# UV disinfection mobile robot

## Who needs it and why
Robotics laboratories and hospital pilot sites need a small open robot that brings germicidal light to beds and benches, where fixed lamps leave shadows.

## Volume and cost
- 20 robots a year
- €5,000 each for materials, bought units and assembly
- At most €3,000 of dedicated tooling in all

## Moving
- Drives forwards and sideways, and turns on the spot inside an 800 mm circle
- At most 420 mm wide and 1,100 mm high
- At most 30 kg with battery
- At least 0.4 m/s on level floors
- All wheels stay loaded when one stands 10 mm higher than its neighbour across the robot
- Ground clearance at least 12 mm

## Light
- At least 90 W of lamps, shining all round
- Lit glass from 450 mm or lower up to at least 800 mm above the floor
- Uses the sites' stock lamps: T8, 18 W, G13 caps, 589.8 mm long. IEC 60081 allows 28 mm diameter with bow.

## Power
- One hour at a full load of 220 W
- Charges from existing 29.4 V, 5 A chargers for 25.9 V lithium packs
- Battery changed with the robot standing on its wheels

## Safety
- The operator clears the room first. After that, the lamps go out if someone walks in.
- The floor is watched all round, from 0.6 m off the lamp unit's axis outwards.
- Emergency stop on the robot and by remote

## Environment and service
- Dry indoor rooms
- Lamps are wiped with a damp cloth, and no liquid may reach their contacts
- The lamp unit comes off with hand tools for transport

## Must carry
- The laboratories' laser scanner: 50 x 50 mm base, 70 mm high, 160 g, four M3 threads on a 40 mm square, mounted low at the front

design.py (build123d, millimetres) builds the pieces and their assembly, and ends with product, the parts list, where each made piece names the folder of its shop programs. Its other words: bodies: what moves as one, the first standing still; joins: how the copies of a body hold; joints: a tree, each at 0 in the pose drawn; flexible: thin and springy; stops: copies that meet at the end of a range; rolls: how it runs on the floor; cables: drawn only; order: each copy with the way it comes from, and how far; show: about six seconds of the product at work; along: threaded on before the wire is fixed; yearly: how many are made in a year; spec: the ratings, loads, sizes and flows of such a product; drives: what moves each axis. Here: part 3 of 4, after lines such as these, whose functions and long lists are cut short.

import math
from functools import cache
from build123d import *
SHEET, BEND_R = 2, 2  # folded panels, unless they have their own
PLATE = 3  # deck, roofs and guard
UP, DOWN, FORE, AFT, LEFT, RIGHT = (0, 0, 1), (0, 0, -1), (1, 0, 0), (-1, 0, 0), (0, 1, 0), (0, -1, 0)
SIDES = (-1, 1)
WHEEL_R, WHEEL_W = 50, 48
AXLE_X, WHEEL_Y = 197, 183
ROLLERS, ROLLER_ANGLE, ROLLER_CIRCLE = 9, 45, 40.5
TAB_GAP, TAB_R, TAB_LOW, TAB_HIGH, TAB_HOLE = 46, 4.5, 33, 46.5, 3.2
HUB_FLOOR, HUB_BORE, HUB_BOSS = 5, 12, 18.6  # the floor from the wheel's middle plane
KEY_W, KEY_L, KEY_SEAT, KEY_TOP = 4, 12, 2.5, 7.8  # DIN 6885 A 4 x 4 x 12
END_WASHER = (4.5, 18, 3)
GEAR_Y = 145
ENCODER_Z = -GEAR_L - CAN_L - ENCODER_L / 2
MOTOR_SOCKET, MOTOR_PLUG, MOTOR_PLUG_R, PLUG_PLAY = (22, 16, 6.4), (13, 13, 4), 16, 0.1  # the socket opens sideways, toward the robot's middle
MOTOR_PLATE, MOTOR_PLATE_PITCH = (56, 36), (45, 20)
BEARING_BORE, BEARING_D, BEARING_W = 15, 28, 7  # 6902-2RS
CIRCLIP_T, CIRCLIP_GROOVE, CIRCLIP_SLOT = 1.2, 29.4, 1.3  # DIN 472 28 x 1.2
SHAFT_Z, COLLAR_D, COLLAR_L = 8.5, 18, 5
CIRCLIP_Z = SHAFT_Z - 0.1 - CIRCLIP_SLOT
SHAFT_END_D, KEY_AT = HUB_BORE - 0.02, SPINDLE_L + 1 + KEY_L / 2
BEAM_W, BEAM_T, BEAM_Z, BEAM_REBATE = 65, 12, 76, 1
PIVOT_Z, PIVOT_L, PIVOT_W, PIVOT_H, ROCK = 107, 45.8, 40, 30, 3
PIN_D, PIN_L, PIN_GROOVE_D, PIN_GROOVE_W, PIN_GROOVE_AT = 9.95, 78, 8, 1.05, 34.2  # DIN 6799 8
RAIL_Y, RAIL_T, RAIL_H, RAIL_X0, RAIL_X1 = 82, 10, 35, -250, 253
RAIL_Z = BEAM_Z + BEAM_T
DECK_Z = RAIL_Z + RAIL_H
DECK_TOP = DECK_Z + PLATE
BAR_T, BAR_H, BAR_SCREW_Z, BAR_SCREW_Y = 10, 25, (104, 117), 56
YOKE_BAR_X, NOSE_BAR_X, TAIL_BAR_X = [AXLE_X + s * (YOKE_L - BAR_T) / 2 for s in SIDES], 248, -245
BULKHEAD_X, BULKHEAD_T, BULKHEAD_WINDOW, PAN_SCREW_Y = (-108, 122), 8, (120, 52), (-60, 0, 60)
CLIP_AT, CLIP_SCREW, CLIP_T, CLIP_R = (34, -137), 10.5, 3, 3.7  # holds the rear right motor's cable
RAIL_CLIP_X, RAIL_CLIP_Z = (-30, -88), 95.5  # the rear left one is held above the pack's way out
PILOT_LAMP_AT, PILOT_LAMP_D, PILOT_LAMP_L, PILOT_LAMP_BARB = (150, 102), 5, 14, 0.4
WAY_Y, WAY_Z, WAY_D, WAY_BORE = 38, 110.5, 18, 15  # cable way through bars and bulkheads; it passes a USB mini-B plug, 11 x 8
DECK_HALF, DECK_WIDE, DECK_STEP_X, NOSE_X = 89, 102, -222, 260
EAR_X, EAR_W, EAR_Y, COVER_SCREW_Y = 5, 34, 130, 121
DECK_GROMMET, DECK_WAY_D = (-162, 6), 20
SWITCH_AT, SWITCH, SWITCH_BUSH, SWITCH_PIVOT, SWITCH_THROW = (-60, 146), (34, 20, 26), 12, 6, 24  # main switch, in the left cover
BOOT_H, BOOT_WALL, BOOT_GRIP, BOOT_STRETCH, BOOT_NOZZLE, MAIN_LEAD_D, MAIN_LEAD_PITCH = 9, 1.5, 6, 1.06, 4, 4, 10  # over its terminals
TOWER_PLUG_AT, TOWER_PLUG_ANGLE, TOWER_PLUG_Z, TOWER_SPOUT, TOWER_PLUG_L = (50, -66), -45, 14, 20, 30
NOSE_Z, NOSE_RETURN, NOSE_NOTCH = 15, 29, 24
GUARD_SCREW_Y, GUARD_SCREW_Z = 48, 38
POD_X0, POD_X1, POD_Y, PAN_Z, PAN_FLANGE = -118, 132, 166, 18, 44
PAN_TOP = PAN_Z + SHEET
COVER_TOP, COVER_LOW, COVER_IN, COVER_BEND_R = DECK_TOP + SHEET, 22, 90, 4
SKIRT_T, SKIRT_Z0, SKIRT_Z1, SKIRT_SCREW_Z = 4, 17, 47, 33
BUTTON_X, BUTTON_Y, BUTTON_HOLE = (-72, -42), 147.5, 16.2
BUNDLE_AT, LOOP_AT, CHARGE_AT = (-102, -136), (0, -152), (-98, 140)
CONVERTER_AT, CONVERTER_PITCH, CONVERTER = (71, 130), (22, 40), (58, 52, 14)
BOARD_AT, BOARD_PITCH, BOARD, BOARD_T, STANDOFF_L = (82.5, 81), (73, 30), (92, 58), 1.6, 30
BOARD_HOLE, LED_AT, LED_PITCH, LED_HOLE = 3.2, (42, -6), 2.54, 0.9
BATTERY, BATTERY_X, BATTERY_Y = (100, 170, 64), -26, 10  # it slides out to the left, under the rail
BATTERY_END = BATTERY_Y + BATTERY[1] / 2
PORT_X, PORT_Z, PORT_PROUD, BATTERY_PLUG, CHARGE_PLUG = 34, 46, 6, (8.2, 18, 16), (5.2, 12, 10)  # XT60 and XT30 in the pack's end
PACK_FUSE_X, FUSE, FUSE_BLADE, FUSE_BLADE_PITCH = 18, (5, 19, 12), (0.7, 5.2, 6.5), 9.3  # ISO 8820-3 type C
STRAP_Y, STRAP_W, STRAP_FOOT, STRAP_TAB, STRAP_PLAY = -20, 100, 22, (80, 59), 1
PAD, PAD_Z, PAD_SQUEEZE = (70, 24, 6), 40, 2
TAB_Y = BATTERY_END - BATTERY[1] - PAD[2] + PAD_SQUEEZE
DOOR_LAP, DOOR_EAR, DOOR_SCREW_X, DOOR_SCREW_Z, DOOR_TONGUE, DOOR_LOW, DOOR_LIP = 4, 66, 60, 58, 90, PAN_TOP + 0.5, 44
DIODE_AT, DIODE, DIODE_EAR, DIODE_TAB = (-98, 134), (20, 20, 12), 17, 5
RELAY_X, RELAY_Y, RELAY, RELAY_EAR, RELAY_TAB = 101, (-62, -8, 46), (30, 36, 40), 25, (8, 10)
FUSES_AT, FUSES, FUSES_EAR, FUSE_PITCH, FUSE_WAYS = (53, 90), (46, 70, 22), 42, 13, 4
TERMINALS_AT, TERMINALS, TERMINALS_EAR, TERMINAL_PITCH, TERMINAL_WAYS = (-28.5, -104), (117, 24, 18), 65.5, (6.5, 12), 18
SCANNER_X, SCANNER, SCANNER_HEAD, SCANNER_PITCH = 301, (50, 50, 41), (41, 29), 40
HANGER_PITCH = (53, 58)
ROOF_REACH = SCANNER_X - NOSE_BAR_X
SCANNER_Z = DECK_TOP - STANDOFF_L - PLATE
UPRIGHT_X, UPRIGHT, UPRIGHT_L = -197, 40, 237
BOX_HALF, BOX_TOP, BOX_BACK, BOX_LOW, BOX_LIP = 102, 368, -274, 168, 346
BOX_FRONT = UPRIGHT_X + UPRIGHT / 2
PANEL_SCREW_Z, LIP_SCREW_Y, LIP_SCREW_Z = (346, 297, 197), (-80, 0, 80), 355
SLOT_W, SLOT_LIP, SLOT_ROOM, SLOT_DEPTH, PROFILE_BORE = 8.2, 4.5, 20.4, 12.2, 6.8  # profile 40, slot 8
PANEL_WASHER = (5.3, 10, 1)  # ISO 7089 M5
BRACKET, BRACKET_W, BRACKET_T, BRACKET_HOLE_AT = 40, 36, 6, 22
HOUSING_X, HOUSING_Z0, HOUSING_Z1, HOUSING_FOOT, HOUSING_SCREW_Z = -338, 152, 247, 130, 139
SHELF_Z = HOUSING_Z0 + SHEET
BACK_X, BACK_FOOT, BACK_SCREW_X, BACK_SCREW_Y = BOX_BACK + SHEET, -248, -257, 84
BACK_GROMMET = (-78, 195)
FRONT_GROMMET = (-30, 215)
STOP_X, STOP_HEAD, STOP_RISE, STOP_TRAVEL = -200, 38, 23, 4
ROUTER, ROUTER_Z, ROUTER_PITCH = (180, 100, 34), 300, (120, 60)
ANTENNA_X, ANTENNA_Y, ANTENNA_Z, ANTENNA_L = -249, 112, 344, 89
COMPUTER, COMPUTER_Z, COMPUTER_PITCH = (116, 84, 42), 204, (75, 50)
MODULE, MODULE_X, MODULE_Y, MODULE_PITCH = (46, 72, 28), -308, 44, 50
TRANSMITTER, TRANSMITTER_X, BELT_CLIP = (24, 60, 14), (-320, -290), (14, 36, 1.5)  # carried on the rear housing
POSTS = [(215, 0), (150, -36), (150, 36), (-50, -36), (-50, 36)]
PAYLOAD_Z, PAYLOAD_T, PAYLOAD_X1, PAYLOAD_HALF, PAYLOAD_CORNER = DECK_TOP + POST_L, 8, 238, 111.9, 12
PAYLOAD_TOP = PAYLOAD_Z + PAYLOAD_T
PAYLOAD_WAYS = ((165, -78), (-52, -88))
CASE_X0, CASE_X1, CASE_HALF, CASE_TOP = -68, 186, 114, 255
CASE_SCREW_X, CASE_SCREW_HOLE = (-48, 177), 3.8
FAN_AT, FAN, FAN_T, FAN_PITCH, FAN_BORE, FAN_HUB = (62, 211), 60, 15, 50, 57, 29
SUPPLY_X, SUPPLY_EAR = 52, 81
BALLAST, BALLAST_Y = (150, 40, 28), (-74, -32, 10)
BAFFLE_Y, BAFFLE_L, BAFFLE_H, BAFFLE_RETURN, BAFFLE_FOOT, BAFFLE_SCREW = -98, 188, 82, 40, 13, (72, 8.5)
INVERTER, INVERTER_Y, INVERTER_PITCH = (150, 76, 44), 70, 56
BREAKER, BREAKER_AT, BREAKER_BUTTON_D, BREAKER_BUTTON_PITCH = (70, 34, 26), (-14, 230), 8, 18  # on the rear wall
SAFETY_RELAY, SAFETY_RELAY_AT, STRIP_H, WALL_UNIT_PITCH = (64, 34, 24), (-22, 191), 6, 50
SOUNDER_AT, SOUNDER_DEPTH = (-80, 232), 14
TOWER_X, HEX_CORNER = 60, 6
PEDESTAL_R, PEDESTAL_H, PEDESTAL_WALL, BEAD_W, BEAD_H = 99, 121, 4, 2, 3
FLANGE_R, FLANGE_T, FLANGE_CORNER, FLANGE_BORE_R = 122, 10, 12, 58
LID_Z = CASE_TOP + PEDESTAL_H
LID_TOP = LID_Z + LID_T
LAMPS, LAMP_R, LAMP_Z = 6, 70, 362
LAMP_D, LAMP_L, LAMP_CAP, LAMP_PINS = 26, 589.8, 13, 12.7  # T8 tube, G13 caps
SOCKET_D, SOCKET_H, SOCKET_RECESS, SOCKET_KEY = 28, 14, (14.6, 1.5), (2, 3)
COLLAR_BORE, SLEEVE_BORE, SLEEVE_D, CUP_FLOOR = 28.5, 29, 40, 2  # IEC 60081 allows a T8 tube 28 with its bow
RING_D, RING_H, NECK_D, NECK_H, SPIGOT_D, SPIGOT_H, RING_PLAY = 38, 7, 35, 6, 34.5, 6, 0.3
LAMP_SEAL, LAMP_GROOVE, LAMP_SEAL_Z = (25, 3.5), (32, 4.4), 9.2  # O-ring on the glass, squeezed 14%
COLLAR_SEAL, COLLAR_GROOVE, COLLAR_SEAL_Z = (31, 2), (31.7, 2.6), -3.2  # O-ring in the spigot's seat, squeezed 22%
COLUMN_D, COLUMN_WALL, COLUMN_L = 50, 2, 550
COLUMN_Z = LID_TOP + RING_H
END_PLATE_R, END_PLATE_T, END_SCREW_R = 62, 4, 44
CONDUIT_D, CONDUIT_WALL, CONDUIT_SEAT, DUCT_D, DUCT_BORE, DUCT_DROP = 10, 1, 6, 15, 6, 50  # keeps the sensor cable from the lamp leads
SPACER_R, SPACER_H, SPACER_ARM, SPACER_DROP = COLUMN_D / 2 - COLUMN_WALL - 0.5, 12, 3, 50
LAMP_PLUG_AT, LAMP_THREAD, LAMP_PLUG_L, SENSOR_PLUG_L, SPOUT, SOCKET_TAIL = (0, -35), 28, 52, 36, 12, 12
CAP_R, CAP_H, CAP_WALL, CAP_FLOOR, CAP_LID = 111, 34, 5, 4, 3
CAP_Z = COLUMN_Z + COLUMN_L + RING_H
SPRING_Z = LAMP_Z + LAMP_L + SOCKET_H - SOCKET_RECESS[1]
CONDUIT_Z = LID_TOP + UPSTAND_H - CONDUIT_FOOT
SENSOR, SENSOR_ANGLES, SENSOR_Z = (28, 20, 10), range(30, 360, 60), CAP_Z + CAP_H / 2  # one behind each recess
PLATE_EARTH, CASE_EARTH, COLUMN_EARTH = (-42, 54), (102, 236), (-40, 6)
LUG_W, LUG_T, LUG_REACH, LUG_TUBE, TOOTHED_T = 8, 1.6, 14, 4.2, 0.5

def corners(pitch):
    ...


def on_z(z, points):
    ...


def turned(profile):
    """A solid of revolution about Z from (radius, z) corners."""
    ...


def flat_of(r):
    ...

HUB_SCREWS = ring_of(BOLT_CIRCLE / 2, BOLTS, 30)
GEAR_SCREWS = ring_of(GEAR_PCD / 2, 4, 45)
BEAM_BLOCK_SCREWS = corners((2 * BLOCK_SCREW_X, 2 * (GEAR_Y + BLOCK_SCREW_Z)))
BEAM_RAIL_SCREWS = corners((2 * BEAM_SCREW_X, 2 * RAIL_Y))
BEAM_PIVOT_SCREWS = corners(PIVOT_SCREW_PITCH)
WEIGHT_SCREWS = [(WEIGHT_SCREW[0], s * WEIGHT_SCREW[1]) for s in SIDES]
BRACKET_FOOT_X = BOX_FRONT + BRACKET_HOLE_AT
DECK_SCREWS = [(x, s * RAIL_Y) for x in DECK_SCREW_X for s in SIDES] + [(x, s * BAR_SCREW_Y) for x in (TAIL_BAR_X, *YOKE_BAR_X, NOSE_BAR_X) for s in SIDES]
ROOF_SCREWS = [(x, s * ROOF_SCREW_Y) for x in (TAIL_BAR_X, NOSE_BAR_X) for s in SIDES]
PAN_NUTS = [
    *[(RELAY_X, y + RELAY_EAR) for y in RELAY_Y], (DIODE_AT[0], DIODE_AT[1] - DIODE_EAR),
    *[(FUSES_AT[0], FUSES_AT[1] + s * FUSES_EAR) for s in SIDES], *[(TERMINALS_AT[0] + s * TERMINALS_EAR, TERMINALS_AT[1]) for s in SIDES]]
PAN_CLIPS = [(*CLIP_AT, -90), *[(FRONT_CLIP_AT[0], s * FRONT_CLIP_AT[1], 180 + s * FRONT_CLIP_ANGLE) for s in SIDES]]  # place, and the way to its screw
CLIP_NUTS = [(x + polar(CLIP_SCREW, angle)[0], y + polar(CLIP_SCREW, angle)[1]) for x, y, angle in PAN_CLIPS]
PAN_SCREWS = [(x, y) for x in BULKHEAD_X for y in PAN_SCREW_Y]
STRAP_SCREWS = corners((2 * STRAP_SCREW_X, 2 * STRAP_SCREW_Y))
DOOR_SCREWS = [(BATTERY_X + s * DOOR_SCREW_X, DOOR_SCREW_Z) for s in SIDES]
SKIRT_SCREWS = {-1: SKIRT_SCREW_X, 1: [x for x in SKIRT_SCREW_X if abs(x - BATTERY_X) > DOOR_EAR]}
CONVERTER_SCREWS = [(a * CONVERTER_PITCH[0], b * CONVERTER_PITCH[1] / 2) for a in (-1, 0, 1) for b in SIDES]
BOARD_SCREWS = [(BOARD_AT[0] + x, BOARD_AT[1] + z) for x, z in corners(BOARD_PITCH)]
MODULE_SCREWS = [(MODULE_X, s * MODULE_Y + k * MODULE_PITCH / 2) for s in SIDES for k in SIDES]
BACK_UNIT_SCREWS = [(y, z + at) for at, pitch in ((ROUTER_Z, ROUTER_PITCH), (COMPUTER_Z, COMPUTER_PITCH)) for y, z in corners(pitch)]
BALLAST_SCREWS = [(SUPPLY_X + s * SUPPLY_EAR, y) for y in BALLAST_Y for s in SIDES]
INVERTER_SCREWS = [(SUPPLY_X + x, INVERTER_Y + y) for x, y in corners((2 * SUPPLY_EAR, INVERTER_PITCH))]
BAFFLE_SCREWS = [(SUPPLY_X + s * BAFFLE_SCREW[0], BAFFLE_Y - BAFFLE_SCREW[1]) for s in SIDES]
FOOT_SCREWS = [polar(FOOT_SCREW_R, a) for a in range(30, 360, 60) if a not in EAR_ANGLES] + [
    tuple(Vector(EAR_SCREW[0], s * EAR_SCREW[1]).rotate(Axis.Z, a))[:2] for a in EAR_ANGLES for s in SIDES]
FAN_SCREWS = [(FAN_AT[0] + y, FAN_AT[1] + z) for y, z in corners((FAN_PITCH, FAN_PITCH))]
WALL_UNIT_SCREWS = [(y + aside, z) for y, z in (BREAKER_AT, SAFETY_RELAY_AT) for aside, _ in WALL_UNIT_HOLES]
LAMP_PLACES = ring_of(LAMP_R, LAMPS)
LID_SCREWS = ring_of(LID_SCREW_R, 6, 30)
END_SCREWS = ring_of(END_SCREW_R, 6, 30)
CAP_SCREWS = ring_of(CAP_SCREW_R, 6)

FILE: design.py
def make_cable_bush():
    r, bore = WAY_D / 2, WAY_BORE / 2
    return turned([(bore, -BAR_T), (r - 0.4, -BAR_T), (r + 0.03, 1 - BAR_T), (r + 0.03, 0), (r + 1.5, 0), (r + 1.5, 1), (bore, 1, 0.5)])


def make_push_in_grommet(hole, bore, flange, panel):
    """Its inner lip is a cone."""
    r, low = hole / 2, -panel - 3
    return turned([(bore / 2, low), (r - 0.5, low), (r + 1, -panel - 0.5), (r + 1, -panel), (r, -panel), (r, 0), (flange / 2, 0), (flange / 2, 2, 0.8), (bore / 2, 2, 0.4)])


# ======== Where each copy goes, what it moves with, and the order of assembly

PLACES, LUGS, BODIES, JOINS, JOINTS, DRIVES, ORDER, WHEELS = {}, {}, {"frame": []}, [], [], [], [], []
MOTORS, MOTOR_PLUGS = {}, {}


def rounded(vector):
    return [round(v, 4) + 0.0 for v in vector]


def facing(point, z_dir, x_dir=None):
    return Plane(origin=point, x_dir=x_dir, z_dir=z_dir).location


def way_of(at, local=UP):
    """A direction of a placed frame, in the product's."""
    return rounded((at * Pos(*local)).position - at.position)


def copy_of(piece, at, body="frame"):
    PLACES.setdefault(piece, []).append(at)
    name = f"{piece}-{len(PLACES[piece])}"
    BODIES.setdefault(body, []).append(name)
    return name

def put(steps, copies, way=None, travel=40):
    """One step of the order; gives back what was put."""
    steps.append({"put": [copies] if isinstance(copies, str) else copies, **({"from": list(way), "travel": travel} if way else {})})
    return copies


def bench(name):
    """The steps of a group that is built aside."""
    return {"group": name, "steps": []}


def fit(steps, group, way, travel):
    ORDER.append(group)
    put(steps, "@" + group["group"], way, travel)


def fasten(steps, piece, points, way, body="frame", at=Location(), travel=25):
    """Screws or nuts that seat on the points and come from one way."""
    return put(steps, [copy_of(piece, at * facing(p, way), body) for p in points], way_of(at, way), travel)


def press_in(steps, piece, host, points, way, how="press", body="frame", at=Location(), travel=12):
    for name in fasten(steps, piece, points, way, body, at, travel):
        JOINS.append([name, host, how])


def joint(name, kind, on, at, **more):
    JOINTS.append({"name": name, "type": kind, "on": on, "moves": name, "at": rounded(at.position), "axis": way_of(at), **more})


def drive_unit(name, x, side, turn, carrier):
    """Stub shaft, bearings, block and gearmotor of one wheel. Each bearing is pressed on by its inner ring; the spindle then slides into the block."""
    face = facing((x, side * GEAR_Y, WHEEL_R), (0, side, 0), (-side, 0, 0))
    wheel, spun = f"{name} wheel", face * Rot(0, 0, turn)
    out, back, root = way_of(face), way_of(face, DOWN), spun * Pos(0, 0, SHAFT_Z)
    spindle, gear, unit = bench(f"{name} spindle"), bench(f"{name} gearmotor"), bench(f"{name} drive")
    shaft = put(spindle["steps"], copy_of("Stub shaft", root, wheel))
    for z, way in ((0, back), (BEARING_W + COLLAR_L, out)):
        inner, outer = copy_of("Bearing inner ring", root * Pos(0, 0, z), wheel), copy_of("Bearing outer ring", root * Pos(0, 0, z), carrier)
        put(spindle["steps"], [inner, outer], way, 30)
        JOINS.append([inner, shaft, "press"])
    JOINS.append([put(spindle["steps"], copy_of("Parallel key", root * facing((HUB_BORE / 2 - KEY_SEAT, 0, KEY_AT), FORE, UP), wheel), way_of(spun, FORE), 8), shaft, "press"])
    can = face * Rot(0, 0, 0 if x * side > 0 else 180)  # each socket faces the robot's middle
    MOTOR_PLUGS[x, side] = can * Pos(MOTOR_PLUG_R, 0, ENCODER_Z)
    motor = put(gear["steps"], [copy_of("Gearbox", can, carrier), copy_of("Motor with encoder", can, carrier), copy_of("Gearbox shaft", spun, wheel)])
    MOTORS[x, side] = motor[1], carrier
    put(gear["steps"], copy_of("Motor plate", face, carrier), out, 25)
    fasten(gear["steps"], "Button screw M3x8, nylon patch", on_z(SHEET, GEAR_SCREWS), UP, carrier, face)
    block = put(unit["steps"], copy_of("Bearing block", face, carrier))
    fit(unit["steps"], spindle, back, 60)
    JOINS.append([put(unit["steps"], copy_of("Circlip", face * Pos(0, 0, CIRCLIP_Z + CIRCLIP_SLOT - CIRCLIP_T), carrier), back, 25), block, "snap"])
    fit(unit["steps"], gear, back, 40)
    fasten(unit["steps"], "Button screw M4x8, thread lock", on_z(0, corners(MOTOR_PLATE_PITCH)), DOWN, carrier, face)
    JOINTS.append({"name": wheel, "type": "hinge", "on": carrier, "moves": wheel, "at": [x, side * WHEEL_Y, WHEEL_R], "axis": list(LEFT)})
    DRIVES.append({"joint": wheel, "by": [motor[0], motor[2]], "rated": 1.5, "peak": 3, "speed": 600})  # the driver's limit of 2.1 A sets the peak
    return unit, spun * Pos(0, 0, WHEEL_Y - GEAR_Y)


def mecanum_wheel(name, middle, hand):
    """Hub, plates and rollers, built aside and keyed to the stub shaft."""
    wheel, tyres = f"{name} wheel", []
    group = bench(wheel)
    steps = group["steps"]
    put(steps, copy_of("Wheel hub", middle, wheel))
    for flip, kind in ((0, "inner"), (180, "wheel")):
        plate = middle * Rot(0, flip, 0) * Pos(0, 0, -WHEEL_W / 2)
        put(steps, copy_of(f"{'Right' if hand > 0 else 'Left'}-hand {kind} plate", plate, wheel), way_of(plate, DOWN), 20)
        fasten(steps, "Button screw M4x8, thread lock", on_z(0, HUB_SCREWS), DOWN, wheel, plate, 12)
    for k in range(ROLLERS):
        roller = f"{name} roller {k + 1}"
        at = middle * Rot(0, 0, 360 / ROLLERS * k) * Pos(0, ROLLER_CIRCLE, 0) * Rot(0, -hand * ROLLER_ANGLE, 0)
        aside = bench(roller)
        core = put(aside["steps"], copy_of("Roller core", at, roller))
        tyre = put(aside["steps"], copy_of("Roller tyre", at, roller), way_of(at), 50)
        put(aside["steps"], copy_of("Roller tube", at, wheel), way_of(at), 50)
        fit(steps, aside, way_of(at, LEFT), 25)
        fasten(steps, "Roller screw M3x55", [(0, 0, TAB_GAP / 2 + SHEET)], UP, wheel, at, 58)
        fasten(steps, "Lock nut M3", [(0, 0, -TAB_GAP / 2 - SHEET)], DOWN, wheel, at, 10)
        JOINS.append([tyre, core, "overmould"])
        joint(roller, "hinge", wheel, at)
        tyres.append(tyre)
    fit(ORDER, group, way_of(middle), 40)
    fasten(ORDER, "Hub washer", [(0, 0, HUB_FLOOR)], UP, wheel, middle, 30)
    fasten(ORDER, "Button screw M4x12, thread lock", [(0, 0, HUB_FLOOR + END_WASHER[2])], UP, wheel, middle, 40)
    WHEELS.append([wheel, *tyres])


def axle(end, x, carrier):
    """A beam with two drives back to back; the front one has the pivot block on top."""
    group, at, middles = bench(f"{end} axle"), Pos(x, 0, BEAM_Z), []
    steps = group["steps"]
    put(steps, copy_of("Axle beam", at, carrier))
    if carrier != "frame":
        block = put(steps, copy_of("Pivot block", at * Pos(0, 0, BEAM_T), carrier), UP, 10)
        for s in SIDES:
            press_in(steps, "Pivot bush", block, [(x + s * PIVOT_L / 2, 0, PIVOT_Z)], (s, 0, 0), body=carrier)
        fasten(steps, "Cap screw M5x20, thread lock", on_z(0, BEAM_PIVOT_SCREWS), DOWN, carrier, at)
    for side, word in ((-1, "right"), (1, "left")):
        unit, middle = drive_unit(f"{end} {word}", x, side, 24 if (end, word) == ("front", "right") else 0, carrier)
        fit(steps, unit, DOWN, 20)
        middles.append((f"{end} {word}", middle, 1 if x * side > 0 else -1))
    fasten(steps, "Cap screw M5x20, thread lock", on_z(BEAM_T, BEAM_BLOCK_SCREWS), UP, carrier, at)
    outward = at * Rot(0, 0, 0 if x > 0 else 180)
    put(steps, copy_of("Axle weight", outward, carrier), DOWN, 20)
    fasten(steps, "Cap screw M5x20, thread lock", on_z(BEAM_T, WEIGHT_SCREWS), UP, carrier, outward)
    fit(ORDER, group, DOWN, 60)
    return middles


def side_screws(places, y):
    for s in SIDES:
        fasten(ORDER, "Frame screw M4x20, thread lock", [(x, s * y, z) for x in places for z in BAR_SCREW_Z], (0, s, 0))


def cross_member(piece, x, walls, thickness, way):
    """A bar, yoke or bulkhead, with a bush in each wall that the scanner's cable passes."""
    group = bench(f"{piece.lower()} at {x}")
    member = put(group["steps"], copy_of(piece, Pos(x, 0, DECK_Z)))
    press_in(group["steps"], "Cable bush", member, [(wall - thickness / 2, WAY_Y, WAY_Z) for wall in walls], AFT)
    fit(ORDER, group, way, 20)


def build_chassis():
    outer = RAIL_Y + RAIL_T / 2
    put(ORDER, copy_of("Upper rail", Pos(0, -RAIL_Y, RAIL_Z)))
    put(ORDER, copy_of("End bar", Pos(TAIL_BAR_X, 0, DECK_Z)), LEFT, 20)
    for x in BULKHEAD_X:
        cross_member("Bulkhead", x, [x], BULKHEAD_T, LEFT)
    cross_member("Pivot yoke", AXLE_X, YOKE_BAR_X, BAR_T, LEFT)
    put(ORDER, copy_of("Upper rail", Pos(0, RAIL_Y, RAIL_Z)), LEFT, 20)
    side_screws((TAIL_BAR_X, *BULKHEAD_X, *YOKE_BAR_X), outer)
    wheels = axle("front", AXLE_X, "front axle")
    pivot = facing((AXLE_X, 0, PIVOT_Z), FORE, DOWN)
    pin = put(ORDER, copy_of("Pivot pin", pivot), FORE, 80)
    for z in (PIN_GROOVE_AT, -PIN_GROOVE_AT - 1):
        JOINS.append([put(ORDER, copy_of("E-clip", pivot * Pos(0, 0, z)), UP, 25), pin, "snap"])
    JOINTS.insert(0, {"name": "front axle", "type": "hinge", "on": "frame", "moves": "front axle", "at": [AXLE_X, 0, PIVOT_Z], "axis": list(FORE),
                      "range": [-ROCK, ROCK], "holds_by": "load"})  # the floor rocks it; the rails are its stops
    wheels += axle("rear", -AXLE_X, "frame")
    fasten(ORDER, "Cap screw M5x20, thread lock", on_z(0, BEAM_RAIL_SCREWS), DOWN, at=Pos(-AXLE_X, 0, BEAM_Z))
    cross_member("End bar", NOSE_BAR_X, [NOSE_BAR_X], BAR_T, FORE)

    nose = bench("nose")
    guard = put(nose["steps"], copy_of("Scanner guard", Pos(NOSE_X, 0, NOSE_Z)))
    press_in(nose["steps"], "Clinch nut M4", guard, [(NOSE_X - SHEET - PLATE, s * GUARD_SCREW_Y, GUARD_SCREW_Z) for s in SIDES], AFT)
    plate = put(nose["steps"], copy_of("Nose plate", Pos(NOSE_X, 0, DECK_Z)), UP, 40)
    press_in(nose["steps"], "Grommet 18", plate, [(NOSE_X, WAY_Y, WAY_Z)], FORE, "snap")
    fasten(nose["steps"], "Black screw M4x8, nylon patch", [(NOSE_X, s * GUARD_SCREW_Y, GUARD_SCREW_Z) for s in SIDES], FORE)
    fit(ORDER, nose, FORE, 40)
    side_screws([NOSE_BAR_X], DECK_HALF)
    press_in(ORDER, "Pilot lamp", "Upper rail-1", [(PILOT_LAMP_AT[0], -outer, PILOT_LAMP_AT[1])], RIGHT, "snap", travel=20)
    put(ORDER, [copy_of("Cable clip", facing((x, outer, RAIL_CLIP_Z), LEFT, UP)) for x in RAIL_CLIP_X], LEFT, 30)
    fasten(ORDER, "Button screw M4x12, thread lock", [(x, outer + CLIP_T, RAIL_CLIP_Z + CLIP_SCREW) for x in RAIL_CLIP_X], LEFT)
    build_floor()
    for corner, (motor, carrier) in MOTORS.items():
        at = MOTOR_PLUGS[corner]
        JOINS.append([put(ORDER, copy_of("Motor plug", at, carrier), way_of(at, FORE), 25), motor, "snap"])
    for wheel in wheels:
        mecanum_wheel(*wheel)


def build_floor():
    group = bench("floor")
    steps = group["steps"]
    pan = put(steps, copy_of("Floor pan", Pos(0, 0, PAN_Z)))
    press_in(steps, "Clinch nut M4", pan, on_z(PAN_Z, PAN_NUTS + CLIP_NUTS), DOWN)
    for s in SIDES:
        press_in(steps, "Clinch nut M5", pan, [(x, s * (POD_Y - 2 * SHEET), SKIRT_SCREW_Z) for x in SKIRT_SCREWS[s]], (0, -s, 0))
    put(steps, [copy_of("Fuse block", Pos(*FUSES_AT, PAN_TOP)), copy_of("Terminal block", Pos(*TERMINALS_AT, PAN_TOP)),
                copy_of("Charge diode", Pos(*DIODE_AT, PAN_TOP)), *[copy_of("Relay", Pos(RELAY_X, y, PAN_TOP)) for y in RELAY_Y]], UP, 80)
    fasten(steps, "Black screw M4x8, nylon patch", on_z(PAN_TOP + 3, PAN_NUTS), UP)
    put(steps, [copy_of("Cable clip", Pos(x, y, PAN_TOP) * Rot(0, 0, angle)) for x, y, angle in PAN_CLIPS], UP, 30)
    fasten(steps, "Black screw M4x8, nylon patch", on_z(PAN_TOP + CLIP_T, CLIP_NUTS), UP)
    hat, bay = bench("battery strap"), Pos(BATTERY_X, STRAP_Y, 0)
    strap = put(hat["steps"], copy_of("Battery strap", bay * Pos(0, 0, PAN_TOP)))
    press_in(hat["steps"], "Clinch nut M4", strap, on_z(PAN_TOP + SHEET, STRAP_SCREWS), UP, at=bay)
    JOINS.append([put(hat["steps"], copy_of("Battery pad", facing((BATTERY_X, TAB_Y, PAD_Z), LEFT, FORE)), LEFT, 120), strap, "glue"])
    fit(steps, hat, UP, 75)
    fasten(steps, "Black screw M4x8, nylon patch", on_z(PAN_Z, STRAP_SCREWS), DOWN, at=bay)
    fit(ORDER, group, DOWN, 90)
    fasten(ORDER, "Button screw M4x12, thread lock", on_z(PAN_Z, PAN_SCREWS), DOWN)


TOWER_SOCKET = Pos(*TOWER_PLUG_AT, DECK_TOP) * Rot(0, 0, TOWER_PLUG_ANGLE)
TOWER_PLUG = TOWER_SOCKET * facing((TOWER_SPOUT, 0, TOWER_PLUG_Z), FORE, UP)


def build_deck():
    group = bench("deck")
    steps = group["steps"]
    deck = put(steps, copy_of("Deck", Pos(0, 0, DECK_Z)))
    press_in(steps, "Clinch nut M4", deck, [(EAR_X, s * COVER_SCREW_Y, DECK_Z) for s in SIDES], DOWN)
    press_in(steps, "Grommet 20", deck, [(*DECK_GROMMET, DECK_TOP)], UP, "snap")
    panel_unit(steps, TOWER_SOCKET, ["Tower socket"], panel=PLATE)
    put(steps, [copy_of("Payload post", Pos(x, y, DECK_TOP)) for x, y in POSTS], UP, 10)
    fasten(steps, "Button screw M6x12, thread lock", on_z(DECK_Z, POSTS), DOWN)
    fit(ORDER, group, UP, 40)
    fasten(ORDER, "Button screw M4x12, thread lock", on_z(DECK_TOP, DECK_SCREWS), UP)
    for name, at in (("scanner mount", Pos(SCANNER_X, 0, 0)), ("tail mount", Pos(TAIL_BAR_X - ROOF_REACH, 0, 0) * Rot(0, 0, 180))):
        group, low = bench(name), DECK_TOP - STANDOFF_L
        steps = group["steps"]
        if name == "scanner mount":
            put(steps, copy_of("Scanner plate", at * Pos(0, 0, SCANNER_Z)))
            fasten(steps, "Scanner standoff", on_z(low, corners(HANGER_PITCH)), UP, at=at)
            put(steps, [copy_of("Nut M3, thread lock", at * facing(p, DOWN, FORE)) for p in on_z(SCANNER_Z, corners(HANGER_PITCH))], DOWN, 10)
            put(steps, copy_of("Laser scanner", at * Pos(0, 0, SCANNER_Z)), DOWN, 20)
            fasten(steps, "Button screw M3x8, nylon patch", on_z(low, corners((SCANNER_PITCH, SCANNER_PITCH))), UP, at=at)
            put(steps, copy_of("Scanner roof", at * Pos(0, 0, DECK_TOP)), UP, 10)
        else:
            put(steps, copy_of("Scanner roof", at * Pos(0, 0, DECK_TOP)))
            put(steps, [copy_of("Scanner standoff", at * Pos(*p)) for p in on_z(low, corners(HANGER_PITCH))], DOWN, 10)
            put(steps, [copy_of("Nut M3, thread lock", at * facing(p, DOWN, FORE)) for p in on_z(low - 0.8, corners(HANGER_PITCH))], DOWN, 10)
        fasten(steps, "Roof screw M3x8, nylon patch", on_z(DECK_TOP + PLATE, corners(HANGER_PITCH)), UP, at=at)
        fit(ORDER, group, UP, 20)
    fasten(ORDER, "Button screw M4x12, thread lock", on_z(DECK_TOP + PLATE, ROOF_SCREWS), UP)


def panel_unit(steps, at, pieces, body="frame", travel=0, panel=SHEET, thread=16):
    """A button or socket that goes through a panel, and its nut behind."""
    halves = put(steps, [copy_of(piece, at, on) for piece, on in zip(pieces, ("frame", body))], way_of(at), 45)
    put(steps, copy_of(f"Panel nut M{thread}x1", at * Pos(0, 0, -panel - 3)), way_of(at, DOWN), 40)
    if travel:
        # The red and the stop button latch inside; the green one springs back
        joint(body, "slide", "frame", at * Rot(180, 0, 0), range=[0, travel], holds_by=halves[::-1])
    return halves[0]


def build_control_box():
    rear = UPRIGHT_X - UPRIGHT / 2
    for s in SIDES:
        group = bench("left upright" if s > 0 else "right upright")
        steps, y = group["steps"], s * RAIL_Y
        put(steps, copy_of("Upright", Pos(UPRIGHT_X, y, DECK_TOP)))
        nuts = [facing((BOX_FRONT - SLOT_LIP, y, z), FORE, UP) for z in (DECK_TOP + BRACKET_HOLE_AT, *PANEL_SCREW_Z[::-1])]
        for at in (*nuts, facing((rear + SLOT_LIP, y, HOUSING_SCREW_Z), AFT, UP)):
            put(steps, copy_of("Slot nut M5", at), UP, UPRIGHT_L)  # its sprung ball holds it at this height
        put(steps, copy_of("Corner bracket", Pos(BOX_FRONT, y, DECK_TOP)), FORE, 10)
        fasten(steps, "Cap screw M5x16, thread lock", [(BOX_FRONT + BRACKET_T, y, DECK_TOP + BRACKET_HOLE_AT)], FORE)
        fit(ORDER, group, UP, 20)
        fasten(ORDER, "Cap screw M5x16, thread lock", [(BRACKET_FOOT_X, y, DECK_TOP + BRACKET_T)], UP)

    back = bench("box back")
    steps, inner = back["steps"], BACK_X + SHEET
    panel = put(steps, copy_of("Box back", Pos(BACK_X, 0, SHELF_Z)))
    press_in(steps, "Clinch nut M4", panel, [(inner, y, LIP_SCREW_Z) for y in LIP_SCREW_Y], FORE)
    press_in(steps, "Clinch nut M4", panel, [(BACK_SCREW_X, s * BACK_SCREW_Y, SHELF_Z + SHEET) for s in SIDES], UP)
    press_in(steps, "Grommet 16", panel, [(inner, *BACK_GROMMET)], FORE, "snap")
    put(steps, copy_of("Computer", facing((inner, 0, COMPUTER_Z), FORE, LEFT)), FORE, 30)
    put(steps, [copy_of("Wireless router", facing((inner, 0, ROUTER_Z), FORE, LEFT)),
                *[copy_of("Antenna", facing((ANTENNA_X, s * ANTENNA_Y, ANTENNA_Z), UP, (0, -s, 0))) for s in SIDES]], FORE, 30)
    fasten(steps, "Black screw M4x8, nylon patch", [(BACK_X, y, z) for y, z in BACK_UNIT_SCREWS], AFT)

    group = bench("rear housing")
    steps = group["steps"]
    put(steps, copy_of("Rear housing", Pos(rear, 0, SHELF_Z)))
    put(steps, [copy_of("Stop receiver", Pos(MODULE_X, -MODULE_Y, SHELF_Z)), copy_of("Controller", Pos(MODULE_X, MODULE_Y, SHELF_Z))], FORE, 70)
    fasten(steps, "Black screw M4x8, nylon patch", on_z(HOUSING_Z0, MODULE_SCREWS), DOWN)
    fit(steps, back, FORE, 30)
    fasten(steps, "Black screw M4x8, nylon patch", [(BACK_SCREW_X, s * BACK_SCREW_Y, HOUSING_Z0) for s in SIDES], DOWN)
    fit(ORDER, group, UP, 240)
    fasten(ORDER, "Cap screw M5x12, thread lock", [(rear - SHEET, s * RAIL_Y, HOUSING_SCREW_Z) for s in SIDES], AFT)

    group = bench("box front")
    panel = put(group["steps"], copy_of("Box front", Pos(BOX_FRONT, 0, BOX_TOP)))
    press_in(group["steps"], "Grommet 18", panel, [(BOX_FRONT + SHEET, *FRONT_GROMMET)], FORE, "snap")
    panel_unit(group["steps"], Pos(STOP_X, 0, BOX_TOP), ("Stop button body", "Stop button head"), "stop button", STOP_TRAVEL)
    fit(ORDER, group, UP, 205)
    for piece, under in (("Washer M5", SHEET), ("Cap screw M5x12, thread lock", SHEET + PANEL_WASHER[2])):
        fasten(ORDER, piece, [(BOX_FRONT + under, s * RAIL_Y, z) for s in SIDES for z in PANEL_SCREW_Z], FORE)
    fasten(ORDER, "Black screw M4x8, nylon patch", [(BOX_BACK, y, LIP_SCREW_Z) for y in LIP_SCREW_Y], AFT)


def board_place(side):
    return facing((BOARD_AT[0], side * (POD_Y - SHEET - STANDOFF_L - BOARD_T), BOARD_AT[1]), (0, side, 0), (-side, 0, 0))


def fit_main_switch(steps):
    at = Pos(*SWITCH_AT, COVER_TOP)
    pivot = at * Pos(0, 0, SWITCH_PIVOT)
    halves = put(steps, [copy_of("Main switch body", at), copy_of("Main switch lever", pivot * Rot(0, SWITCH_THROW / 2, 0), "main switch")], DOWN, 30)
    put(steps, copy_of("Panel nut M12x1", at), UP, 30)
    JOINS.append([put(steps, copy_of("Terminal boot", at * Pos(0, 0, -SHEET - SWITCH[2])), DOWN, 20), halves[0], "press"])
    joint("main switch", "hinge", "frame", pivot * Rot(90, 0, 0), range=[0, SWITCH_THROW], holds_by=halves[::-1])


def build_side(side, word):
    """A cover with its converter and driver board, clamped under the lower side rail."""
    out, inward = (0, side, 0), (0, -side, 0)
    group, card = bench(f"{word} side"), bench(f"{word} driver")
    steps = group["steps"]
    cover = put(steps, copy_of(f"{word.title()} side cover", Pos(0, 0, COVER_TOP)))
    if side > 0:
        press_in(steps, "Clinch nut M4", cover, [(x, POD_Y - SHEET, z) for x, z in DOOR_SCREWS], inward)
    at = Pos(CONVERTER_AT[0], side * CONVERTER_AT[1], DECK_TOP)
    put(steps, copy_of("Converter 12 V" if side < 0 else "Converter 5 V", at * Rot(180, 0, 0)), DOWN, 20)
    fasten(steps, "Button screw M3x8, nylon patch", on_z(SHEET, CONVERTER_SCREWS), UP, at=at)
    at = board_place(side)
    board = put(card["steps"], copy_of("Motor driver board", at))
    press_in(card["steps"], "Status LED", board, [(*LED_AT, BOARD_T)], UP, "solder", at=at)
    fasten(card["steps"], "Board standoff", on_z(BOARD_T, corners(BOARD_PITCH)), UP, at=at)
    fasten(card["steps"], "Button screw M3x8, nylon patch", on_z(0, corners(BOARD_PITCH)), DOWN, at=at)
    fit(steps, card, inward, 50)
    fasten(steps, "Button screw M3x8, nylon patch", [(x, side * POD_Y, z) for x, z in BOARD_SCREWS], out)
    if side < 0:
        for x, colour in zip(BUTTON_X, ("Green", "Red")):
            panel_unit(steps, Pos(x, -BUTTON_Y, COVER_TOP), (f"{colour} button body", f"{colour} button cap"), f"{colour.lower()} button", 2.5)
        press_in(steps, "Grommet 16", cover, [(*BUNDLE_AT, COVER_TOP)], UP, "snap")
        JOINS.append([put(steps, copy_of("Strain relief bushing", Pos(*LOOP_AT, COVER_TOP)), UP, 12), cover, "snap"])
        steps.append({"put": [copy_of("Bundle tie", facing((*BUNDLE_AT, DECK_TOP - 3), UP, LEFT))], "in_place": "tied"})  # under the grommet, it takes a pull on the bundle
    else:
        socket = panel_unit(steps, Pos(*CHARGE_AT, COVER_TOP), ["Charge socket"])
        press_in(steps, "Charge socket cap", socket, [(*CHARGE_AT, COVER_TOP)], UP)
        fit_main_switch(steps)
    fit(ORDER, group, out, 85)
    rails = ["Lower side rail"] if side < 0 else ["Front side rail", "Rear side rail"]
    put(ORDER, [copy_of(rail, Pos(0, side * (POD_Y + SKIRT_T / 2), SKIRT_SCREW_Z)) for rail in rails], out, 10)
    fasten(ORDER, "Cap screw M5x10, thread lock", [(x, side * (POD_Y + SKIRT_T), SKIRT_SCREW_Z) for x in SKIRT_SCREWS[side]], out)
    fasten(ORDER, "Black screw M4x8, nylon patch", [(EAR_X, side * COVER_SCREW_Y, COVER_TOP)], UP)


def earth_stud(steps, name, at, screw, panel=0):
    """The toothed washer bites through the finish under the lug. In a panel the screw comes from outside and takes a lock nut."""
    if panel:
        fasten(steps, screw, [(0, 0, -panel)], DOWN, at=at)
    fasten(steps, "Toothed washer", [(0, 0, 0)], UP, at=at)
    put(steps, copy_of("Earth lug", at * Pos(0, 0, TOOTHED_T)), way_of(at), 25)
    fasten(steps, "Lock nut M4" if panel else screw, [(0, 0, TOOTHED_T + LUG_T)], UP, at=at)
    LUGS[name] = rounded((at * Pos(LUG_REACH, 0, TOOTHED_T + LUG_TUBE / 2)).position)


SENSOR_SOCKET = Pos(TOWER_X, 0, CASE_TOP)
LAMP_SOCKET = SENSOR_SOCKET * Pos(*LAMP_PLUG_AT, 0)


def build_lamp_supply():
    group = bench("payload plate")
    plate = put(group["steps"], copy_of("Payload plate", Pos(0, 0, PAYLOAD_Z)))
    press_in(group["steps"], "Cable bush", plate, on_z(PAYLOAD_TOP, PAYLOAD_WAYS), UP)
    earth_stud(group["steps"], "plate", facing((*PLATE_EARTH, PAYLOAD_TOP), UP, LEFT), "Earth screw M4x10")
    fit(ORDER, group, UP, 20)
    fasten(ORDER, "Button screw M6x16, thread lock", on_z(PAYLOAD_TOP, POSTS), UP)
    put(ORDER, [copy_of("Inverter", Pos(SUPPLY_X, INVERTER_Y, PAYLOAD_TOP)), *[copy_of("Lamp ballast", Pos(SUPPLY_X, y, PAYLOAD_TOP)) for y in BALLAST_Y]], UP, 20)
    fasten(ORDER, "Button screw M4x12, thread lock", on_z(PAYLOAD_TOP + 3, BALLAST_SCREWS + INVERTER_SCREWS), UP)
    put(ORDER, copy_of("Tower plug", TOWER_PLUG), way_of(TOWER_PLUG), 80)
    put(ORDER, copy_of("Vent baffle", Pos(SUPPLY_X, BAFFLE_Y, PAYLOAD_TOP)), UP, 40)
    fasten(ORDER, "Black screw M4x8, nylon patch", on_z(PAYLOAD_TOP + SHEET, BAFFLE_SCREWS), UP)
    group = bench("enclosure")
    steps, fan = group["steps"], facing((CASE_X0 + SHEET, *FAN_AT), FORE, LEFT)
    case = put(steps, copy_of("Enclosure", Pos(0, 0, CASE_TOP)))
    press_in(steps, "Clinch nut M5", case, on_z(-SHEET, FOOT_SCREWS), DOWN, at=Pos(TOWER_X, 0, CASE_TOP))
    panel_unit(steps, SENSOR_SOCKET, ["Sensor socket"])
    panel_unit(steps, LAMP_SOCKET, ["Lamp loom socket"], thread=LAMP_THREAD)
    earth_stud(steps, "case", facing((CASE_X0 + SHEET, *CASE_EARTH), FORE, DOWN), "Earth screw M4x10", SHEET)
    put(steps, [copy_of("Fan frame", fan), copy_of("Fan rotor", fan, "fan")], DOWN, 90)
    joint("fan", "hinge", "frame", fan)
    fasten(steps, "Frame screw M4x25", [(CASE_X0, y, z) for y, z in FAN_SCREWS], AFT, travel=30)
    fasten(steps, "Lock nut M4", [(CASE_X0 + SHEET + FAN_T, y, z) for y, z in FAN_SCREWS], FORE)
    put(steps, [copy_of(piece, facing((CASE_X0 + SHEET, *at), FORE, LEFT)) for piece, at in (("Residual current breaker", BREAKER_AT), ("Lamp safety relay", SAFETY_RELAY_AT))], FORE, 30)
    fasten(steps, "Black screw M4x8, nylon patch", [(CASE_X0, y, z) for y, z in WALL_UNIT_SCREWS], AFT)
    panel_unit(steps, facing((CASE_X0, *SOUNDER_AT), AFT, LEFT), ["Sounder"])
    fit(ORDER, group, UP, 100)
    for s in SIDES:
        fasten(ORDER, "Button screw M3x8, nylon patch", [(x, s * CASE_HALF, PAYLOAD_Z + PAYLOAD_T / 2) for x in CASE_SCREW_X], (0, s, 0))


def tower_screws(steps, points, z, way):
    """They come in from the side, between lid and cap."""
    for x, y in points:
        screw = copy_of("Button screw M4x12, thread lock", facing((TOWER_X + x, y, z), way))
        steps.append({"put": [screw], "path": [rounded(Vector(way) * 25), rounded(Vector(x, y).normalized() * 100)]})


def fit_collars(steps, host, places, foot):
    """Each collar gets its O-rings on the bench, and stays in its seat by the one on its spigot."""
    for k, at in enumerate(places, 1):
        group = bench(f"{'lower' if foot else 'upper'} collar {k}")
        collar = put(group["steps"], copy_of("Lamp collar", at))
        seal = put(group["steps"], copy_of("Collar seal", at * Pos(0, 0, COLLAR_SEAL_Z)), way_of(at, DOWN), 10)
        if foot:
            put(group["steps"], copy_of("Lamp seal", at * Pos(0, 0, LAMP_SEAL_Z)), way_of(at), 10)
        fit(steps, group, way_of(at), 20)
        JOINS.extend([seal, other, "press"] for other in (collar, host))

def build_tower():
    """Lid, column and cap are built and wired aside, and plugged in at the pedestal's foot."""
    axis = Pos(TOWER_X, 0, 0)
    spokes = [axis * Rot(0, 0, 360 / LAMPS * k) * Pos(LAMP_R, 0, 0) for k in range(LAMPS)]
    over, ledge = Rot(180, 0, 0), CAP_Z + CAP_H - CAP_LID
    group = bench("pedestal")
    pedestal = put(group["steps"], copy_of("Pedestal", axis * Pos(0, 0, CASE_TOP)))
    press_in(group["steps"], "Compression sleeve", pedestal, on_z(CASE_TOP + FLANGE_T, FOOT_SCREWS), DOWN, at=axis)
    press_in(group["steps"], "Insert M4", pedestal, on_z(LID_Z, LID_SCREWS), UP, at=axis)
    fit(ORDER, group, UP, 20)
    fasten(ORDER, "Pedestal screw M5x16, thread lock", on_z(CASE_TOP + FLANGE_T, FOOT_SCREWS), UP, at=axis, travel=140)

    head = bench("lamp head")
    steps = head["steps"]
    lid = put(steps, copy_of("Pedestal lid", axis * Pos(0, 0, LID_Z)))
    press_in(steps, "Insert M4", lid, on_z(COLUMN_Z, END_SCREWS), UP, at=axis)
    lower = put(steps, [copy_of("Lamp socket", at * Pos(0, 0, LAMP_Z)) for at in spokes], UP, 45)
    fasten(steps, "Button screw M3x8, nylon patch", on_z(LAMP_Z - SOCKET_H - CUP_FLOOR, LAMP_PLACES), DOWN, at=axis)
    fit_collars(steps, lid, [at * Pos(0, 0, LID_TOP) for at in spokes], foot=True)
    conduit = put(steps, copy_of("Conduit", axis * Pos(0, 0, CONDUIT_Z)), UP, 30)
    spacer = put(steps, copy_of("Conduit spacer", axis * Pos(0, 0, CAP_Z - SPACER_DROP)), UP, SPACER_DROP + 10)
    JOINS.extend([[conduit, lid, "glue"], [spacer, conduit, "glue"]])

    group = bench("column")
    column = put(group["steps"], copy_of("Column", axis * Pos(0, 0, COLUMN_Z)))
    for z, way in ((COLUMN_Z, DOWN), (COLUMN_Z + COLUMN_L - END_PLATE_T, UP)):
        JOINS.append([put(group["steps"], copy_of("End plate", axis * Pos(0, 0, z)), way, 10), column, "weld"])
    earth_stud(group["steps"], "column", axis * facing((*COLUMN_EARTH, COLUMN_Z + COLUMN_L), UP, FORE), "Earth screw M4x6")
    fit(steps, group, UP, COLUMN_L + 20)
    tower_screws(steps, END_SCREWS, COLUMN_Z + END_PLATE_T, UP)

    group = bench("cap")
    cap = put(group["steps"], copy_of("Cap", axis * Pos(0, 0, CAP_Z)))
    press_in(group["steps"], "Insert M4", cap, on_z(CAP_Z - RING_H, END_SCREWS), DOWN, at=axis)
    press_in(group["steps"], "Insert M3", cap, on_z(ledge, CAP_SCREWS), UP, at=axis)
    for angle in SENSOR_ANGLES:  # the window locates the lens; silicone bonds and seals the face round it
        at = axis * Rot(0, 0, angle) * facing((flat_of(CAP_R) - CAP_WALL, 0, SENSOR_Z), AFT, LEFT)
        sensor = copy_of("Presence sensor", at)
        group["steps"].append({"put": [sensor], "path": [rounded(Vector(way_of(at)) * (CAP_WALL + 0.5)), [0, 0, CAP_H]]})
        JOINS.append([sensor, cap, "glue"])
    fit_collars(group["steps"], cap, [at * Pos(0, 0, CAP_Z) * over for at in spokes], foot=False)
    fit(steps, group, UP, 20)
    tower_screws(steps, END_SCREWS, COLUMN_Z + COLUMN_L - END_PLATE_T, DOWN)
    put(ORDER, [copy_of("Sensor plug", SENSOR_SOCKET * Pos(0, 0, SPOUT)), copy_of("Lamp loom plug", LAMP_SOCKET * Pos(0, 0, SPOUT))], UP, PEDESTAL_H)
    fit(ORDER, head, UP, DUCT_DROP + 10)
    tower_screws(ORDER, LID_SCREWS, LID_TOP - 4, UP)

    lamps = put(ORDER, [copy_of("UV lamp", at * Pos(0, 0, LAMP_Z)) for at in spokes], UP, 640)
    upper = put(ORDER, [copy_of("Lamp socket", at * Pos(0, 0, LAMP_Z + LAMP_L) * over) for at in spokes], UP, 40)
    JOINS.extend([socket, lamp, "clamp"] for socket, lamp in zip(lower + upper, lamps + lamps))  # the contact clips grip the pins
    group = bench("cap lid")
    steps = group["steps"]
    lid = put(steps, copy_of("Cap lid", axis * Pos(0, 0, ledge)))
    JOINS.extend([spring, lid, "glue"] for spring in put(steps, [copy_of("Lamp spring", at * Pos(0, 0, SPRING_Z)) for at in spokes], DOWN, 30))
    JOINS.append([put(steps, copy_of("Warning label", axis * Pos(0, 0, CAP_Z + CAP_H)), UP, 20), lid, "glue"])
    fit(ORDER, group, UP, 30)
    fasten(ORDER, "Button screw M3x8, nylon patch", on_z(CAP_Z + CAP_H, CAP_SCREWS), UP, at=axis)


def pack_port(x):
    return BATTERY_X + x, BATTERY_END + PORT_PROUD, PAN_TOP + PORT_Z


def fit_battery():
    """The pack goes in last, from the left, with the robot on its wheels; its plugs and fuses lie behind the door."""
    group = bench("battery")
    pack = put(group["steps"], copy_of("Battery", Pos(BATTERY_X, BATTERY_Y, PAN_TOP)))
    for s, piece in zip(SIDES, ("Charge fuse", "Main fuse")):
        JOINS.append([put(group["steps"], copy_of(piece, facing(pack_port(s * PACK_FUSE_X), LEFT, FORE)), LEFT, 30), pack, "press"])  # the blades are a push fit in the holder's clips
    fit(ORDER, group, LEFT, 250)
    put(ORDER, [copy_of(piece, facing(pack_port(s * PORT_X), UP, LEFT)) for s, piece in zip(SIDES, ("Charge plug", "Battery plug"))], LEFT, 30)
    put(ORDER, copy_of("Battery door", Pos(BATTERY_X, POD_Y, DOOR_LOW)), LEFT, 80)
    fasten(ORDER, "Black screw M4x8, nylon patch", [(x, POD_Y + SHEET, z) for x, z in DOOR_SCREWS], LEFT)


def stow_transmitters():
    """They ride on the rear housing by their belt clips. At work the door contact hangs on the room's door, and the operator takes the remote stop outside."""
    for piece, x in zip(("Remote stop", "Door contact"), TRANSMITTER_X):
        JOINS.append([put(ORDER, copy_of(piece, Pos(x, BOX_HALF, HOUSING_Z1)), LEFT, 65), "Rear housing-1", "clamp"])


def copies(name, shape):
    return [at * shape for at in PLACES[name]]


build_chassis()
build_deck()
build_control_box()
build_side(-1, "right")
build_side(1, "left")
build_lamp_supply()
build_tower()
fit_battery()
stow_transmitters()

# ======== Wiring
#
# Rails
#   24 V battery   pack, 25.9 V  ->  main fuse 20 A, in the pack's end  ->  XT60  ->  main switch, under a boot  ->  fuse block; 17 A at most
#   charge         socket, 29.4 V 5 A  ->  diode  ->  XT30  ->  charge fuse 7.5 A  ->  pack: it charges switched off, and the diode keeps the socket dead
#   24 V power     fuse 15 A  ->  Relay-3  ->  Relay-2  ->  both driver boards, 4.3 A peak each, and Relay-1
#   24 V lamp      Relay-1  ->  tower plug  ->  inverter, 6 A
#   24 V control   fuse 3 A  ->  red power switch  ->  terminal block  ->  converters, green button and the boards' logic (bus cable)
#   24 V stop      24 V control  ->  the charge socket's break contact  ->  stop receiver
#   12 V           right converter, 5 A  ->  terminal block  ->  computer and router (supply strand), lamp safety relay, fan, sounder and presence sensors (tower cable)
#   5 V            left converter, 5 A  ->  terminal block  ->  controller (signal strand)
#   230 V          inverter, 0.6 A  ->  residual current breaker, 10 mA  ->  three ballasts, in three-core cable  ->  lamp loom socket  ->  six lamps
#   earth          inverter, where it meets neutral, ahead of the breaker, and the battery's negative  ->  a stud each on payload plate, enclosure and column
# Terminal block, from the rear
#   1, 2 negative   3 lamp request   4 green button   5, 6 switched 24 V   7 12 V   8 5 V   9, 10 negative, bridged to 1 and 2   11 stop coils   12 lamp coil
#   13 between the mirror contacts   14 reset   15, 16 lamp start, before and after Relay-1's mirror contact   17 24 V stop   18 door shut
# Stop circuit
#   stop button                 both contacts to the stop receiver's inputs; the controller's watchdog contact acts on the same relay
#   remote stop                 the receiver's first radio channel; a press or a lost link is a stop
#   charger plugged in          the receiver has no supply: all three relays are out, and stay out until the green button is pressed
#   instant contact             run line to both boards, which brake by shorting the windings, and lamp enable
#   delayed contact, 0.3 s      coils of Relay-2 and Relay-3, in parallel with the pilot lamp; either relay alone cuts drives and lamps
#   reset                       24 V  ->  green button  ->  mirror contacts of Relay-3 and Relay-2  ->  reset input: a welded relay bars it
#   precharge                   340 ohms on each board, from its logic supply: the relays close on charged capacitors, and the bridges go on braking
# Lamp interlock
#   use                         the operator clears the room; the robot drives dark from place to place, and is lit only while it stands
#   presence sensors            passive infrared; a contact opens for moving heat, and when its sensor loses its supply. They guard against entry, not against a sleeper
#   two loops                   sensors 1, 3, 5 and 2, 4, 6 in series; each loop sees all round, and has an input of the lamp safety relay with test pulses of its own
#   shorts                      each loop's return core has a screen at negative, so a crushed cable trips the relay; so does one loop opening without the other
#   door contact                the receiver's second radio channel  ->  its door output, live while the door is shut and the link holds  ->  terminal 18  ->  enable input:
#                               an opened door trips the lamp safety relay and leaves the drives alone, so the operator can go out, shut it and start from there
#   lamp start                  remote's start button  ->  stop receiver  ->  Relay-1's mirror contact  ->  start input: a trip is latched until then, and a welded relay bars it
#   instant contact             the sounder, which warns for 30 s before the lamps strike and while they burn
#   delayed contact 1           lamp enable  ->  controller's relay output (lamp request)  ->  this contact  ->  Relay-1's coil  ->  negative
#   delayed contact 2           the inverter's remote input: either contact alone puts the lamps out
#   controller                  reads terminal 12, and holds the wheels while it is live
# Loads and inputs
#   wheel motors and encoders   one H-bridge and one counter each on the board of their side; six-core motor cables with latching plugs
#   driver boards               five-core bus cable (CAN, negative, logic supply, run) from the controller to the right board, and on to the left one
#   relays                      a four-core cable each, for coil and mirror contact
#   lamp safety relay           six-core tower cable: 12 V, negative, lamp request, lamp coil, lamp start and door shut
#   presence sensors            a six-core cable from the lamp safety relay, through a socket of its own and the conduit in the column, and on from sensor to sensor
#   controller                  USB to the computer; its other lines loop on from the stop receiver's terminals, where the ten-core signal strand ends
#   scanner                     USB, with its supply, to the computer through the ways in bars and bulkheads
#   lamps                       a sleeved loom from each ballast to the socket, and a twin PTFE lead from the plug to each lamp socket; the upper ones run inside the column

RED, DARK, PALE, EARTH = "#c8302c plastic", "black rubber", "#d8d6d2 plastic", "#9fbf2a plastic"
CABLES = []


def cable(d, finish, *path, bend=4, ends_on="frame"):
    """A run along straight legs; each corner is rounded to so many diameters, or as far as its legs allow."""
    points = [Vector(p) for p in path]
    legs = [b - a for a, b in zip(points, points[1:])]
    ways = [leg.normalized() for leg in legs]
    setback = [0, *[math.tan(math.radians(a.get_angle(b)) / 2) for a, b in zip(ways, ways[1:])], 0]
    through = [(points[0], ways[0])]
    for k in range(1, len(legs)):
        radius = min(bend * d, *[legs[j].length / (setback[j] + setback[j + 1] or 1) for j in (k - 1, k)])
        through += [(points[k] - ways[k - 1] * radius * setback[k], ways[k - 1]), (points[k] + ways[k] * radius * setback[k], ways[k])]
    through.append((points[-1], ways[-1]))
    through = [a for a, b in zip(through, through[1:]) if (a[0] - b[0]).length > 0.5] + through[-1:]
    CABLES.append({"d": d, "finish": finish, "through": [[ends_on if p is points[-1] else "frame", rounded(p), rounded(way)] for p, way in through]})


def moves(start, *steps):
    """Corners of a run from a point; each step names the coordinates that change."""
    points = [tuple(start)]
    for step in steps:
        points.append(tuple(step.get(axis, old) for axis, old in zip("xyz", points[-1])))
    return points


def to(**coordinates):
    return coordinates


def fuse_way(k, negative=False):
    return FUSES_AT[0] + (-16 if negative else 17), FUSES_AT[1] + FUSE_PITCH * ((FUSE_WAYS - 1) / 2 - k), PAN_TOP + FUSES[2]


def terminal(k, row):
    return TERMINALS_AT[0] + TERMINAL_PITCH[0] * (k - (TERMINAL_WAYS + 1) / 2), TERMINALS_AT[1] + row * TERMINAL_PITCH[1] / 2, PAN_TOP + TERMINALS[2]


def relay_tab(k, side, aside=0):
    return RELAY_X + side * RELAY_TAB[0] + aside, RELAY_Y[k - 1] + RELAY_TAB[1], PAN_TOP + RELAY[2] + 10


def relay_socket(k):
    return RELAY_X, RELAY_Y[k - 1] - RELAY_TAB[1], PAN_TOP + RELAY[2] + 6


def switch_terminal(side):
    return SWITCH_AT[0] + 14, SWITCH_AT[1] + side * MAIN_LEAD_PITCH / 2, DECK_TOP - SWITCH[2] - BOOT_H / 2


def board_plug(side, x):
    return BOARD_AT[0] + x, side * (POD_Y - SHEET - STANDOFF_L + 3), BOARD_AT[1] - BOARD[1] / 2 + 6


def converter_plug(side):
    return CONVERTER_AT[0] - CONVERTER[0] / 2 - 6, side * CONVERTER_AT[1], DECK_TOP - 9


def button_tab(k, x):
    return BUTTON_X[k] + x, -BUTTON_Y, COVER_TOP - 33


def wire_battery():
    """The pack's leads stay in the left pod and pass no edge; unplugged, they swing up and aside, clear of its way out."""
    x, y, z = pack_port(PORT_X)
    y, feed, top = y + BATTERY_PLUG[1], FUSES_AT[1] + FUSES[1] / 2 - 5, PAN_TOP + FUSES[2]
    live, switched = switch_terminal(1), switch_terminal(-1)
    cable(MAIN_LEAD_D, RED, *moves((x, y, z + 3.6), to(y=138), to(x=4, y=live[1], z=live[2])), live)
    cable(MAIN_LEAD_D, RED, *moves(switched, to(x=-12), to(x=20, y=feed), to(x=FUSES_AT[0]), to(z=top)))
    cable(MAIN_LEAD_D, DARK, *moves((x, y, z - 3.6), to(y=148), to(x=18, z=86), to(x=fuse_way(0, True)[0], y=feed), to(z=top)))
    x, y, z = pack_port(-PORT_X)
    y, tail, tabs = y + CHARGE_PLUG[1], COVER_TOP - 16, PAN_TOP + DIODE[2]
    cable(2.5, RED, *moves((CHARGE_AT[0] - 3, CHARGE_AT[1] + 3, tail), to(z=80), to(x=DIODE_AT[0] - DIODE_TAB, y=DIODE_AT[1], z=55), to(z=tabs)))
    cable(2.5, RED, *moves((DIODE_AT[0] + DIODE_TAB, DIODE_AT[1], tabs), to(z=z - 2.5), to(x=x), to(y=y)))
    cable(2.5, DARK, *moves((CHARGE_AT[0] + 3, CHARGE_AT[1] + 3, tail), to(z=z + 2.5), to(x=x), to(y=y)))


def wire_power():
    """Fuses, relays, driver boards and inverter, but for the loop under the payload plate."""
    end = FUSES_AT[1] - FUSES[1] / 2
    cable(3, RED, *moves(relay_tab(3, -1), to(z=83), to(y=fuse_way(0)[1]), to(x=fuse_way(0)[0])), fuse_way(0))
    cable(3, RED, *moves(relay_tab(3, 1), to(z=84), to(y=relay_tab(2, 1)[1])), relay_tab(2, 1))
    cable(3, RED, *moves(relay_tab(2, -1, 1.6), to(z=84), to(y=relay_tab(1, -1)[1])), relay_tab(1, -1, 1.6))
    for side, k in ((1, 2), (-1, 1)):
        cable(3, RED, *moves(board_plug(side, -1.6 * side), to(z=30), to(y=side * 114), to(x=84, y=side * 94, z=40), to(z=78), to(x=80, y=side * 72, z=82), to(y=relay_tab(k, -1)[1] + side * 14),
                             to(x=relay_tab(k, -1, -1.6)[0], y=relay_tab(k, -1)[1])), relay_tab(k, -1, -1.6))
    cable(3, DARK, *moves(board_plug(1, 1.6), to(z=26), to(y=106), to(x=81, y=80), to(y=36), to(x=62, z=33), to(y=end)))
    cable(3, DARK, *moves(board_plug(-1, -1.6), to(z=30), to(y=-104), to(x=78, y=-80, z=32), to(y=-10), to(x=40, y=34), to(y=end)))
    (gx, gy), (wx, wy), dc = TOWER_PLUG_AT, PAYLOAD_WAYS[0], SUPPLY_X + INVERTER[0] / 2 + 6
    cable(3, RED, *moves(relay_tab(1, 1), to(z=96), to(x=92, y=gy + 4), to(x=gx + 3, y=gy), to(z=DECK_TOP - 16)))
    cable(3, DARK, *moves(fuse_way(3, True), to(z=64), to(x=66, y=20), to(y=gy), to(x=gx - 3), to(z=DECK_TOP - 16)))
    for s, finish in ((-1, RED), (1, DARK)):
        start, ahead = [tuple((TOWER_PLUG * Pos(0, -2 * s, TOWER_PLUG_L + on)).position) for on in (0, 8)]
        cable(3, finish, start, *moves(ahead, to(x=112, y=2 * s - 102, z=134), to(x=140, y=wy + 2 * s - 4, z=143), to(x=wx, y=wy + 2 * s),
                                       to(z=PAYLOAD_TOP + 26 - 2 * s), to(y=INVERTER_Y + 7 * s), to(x=dc)), bend=6)
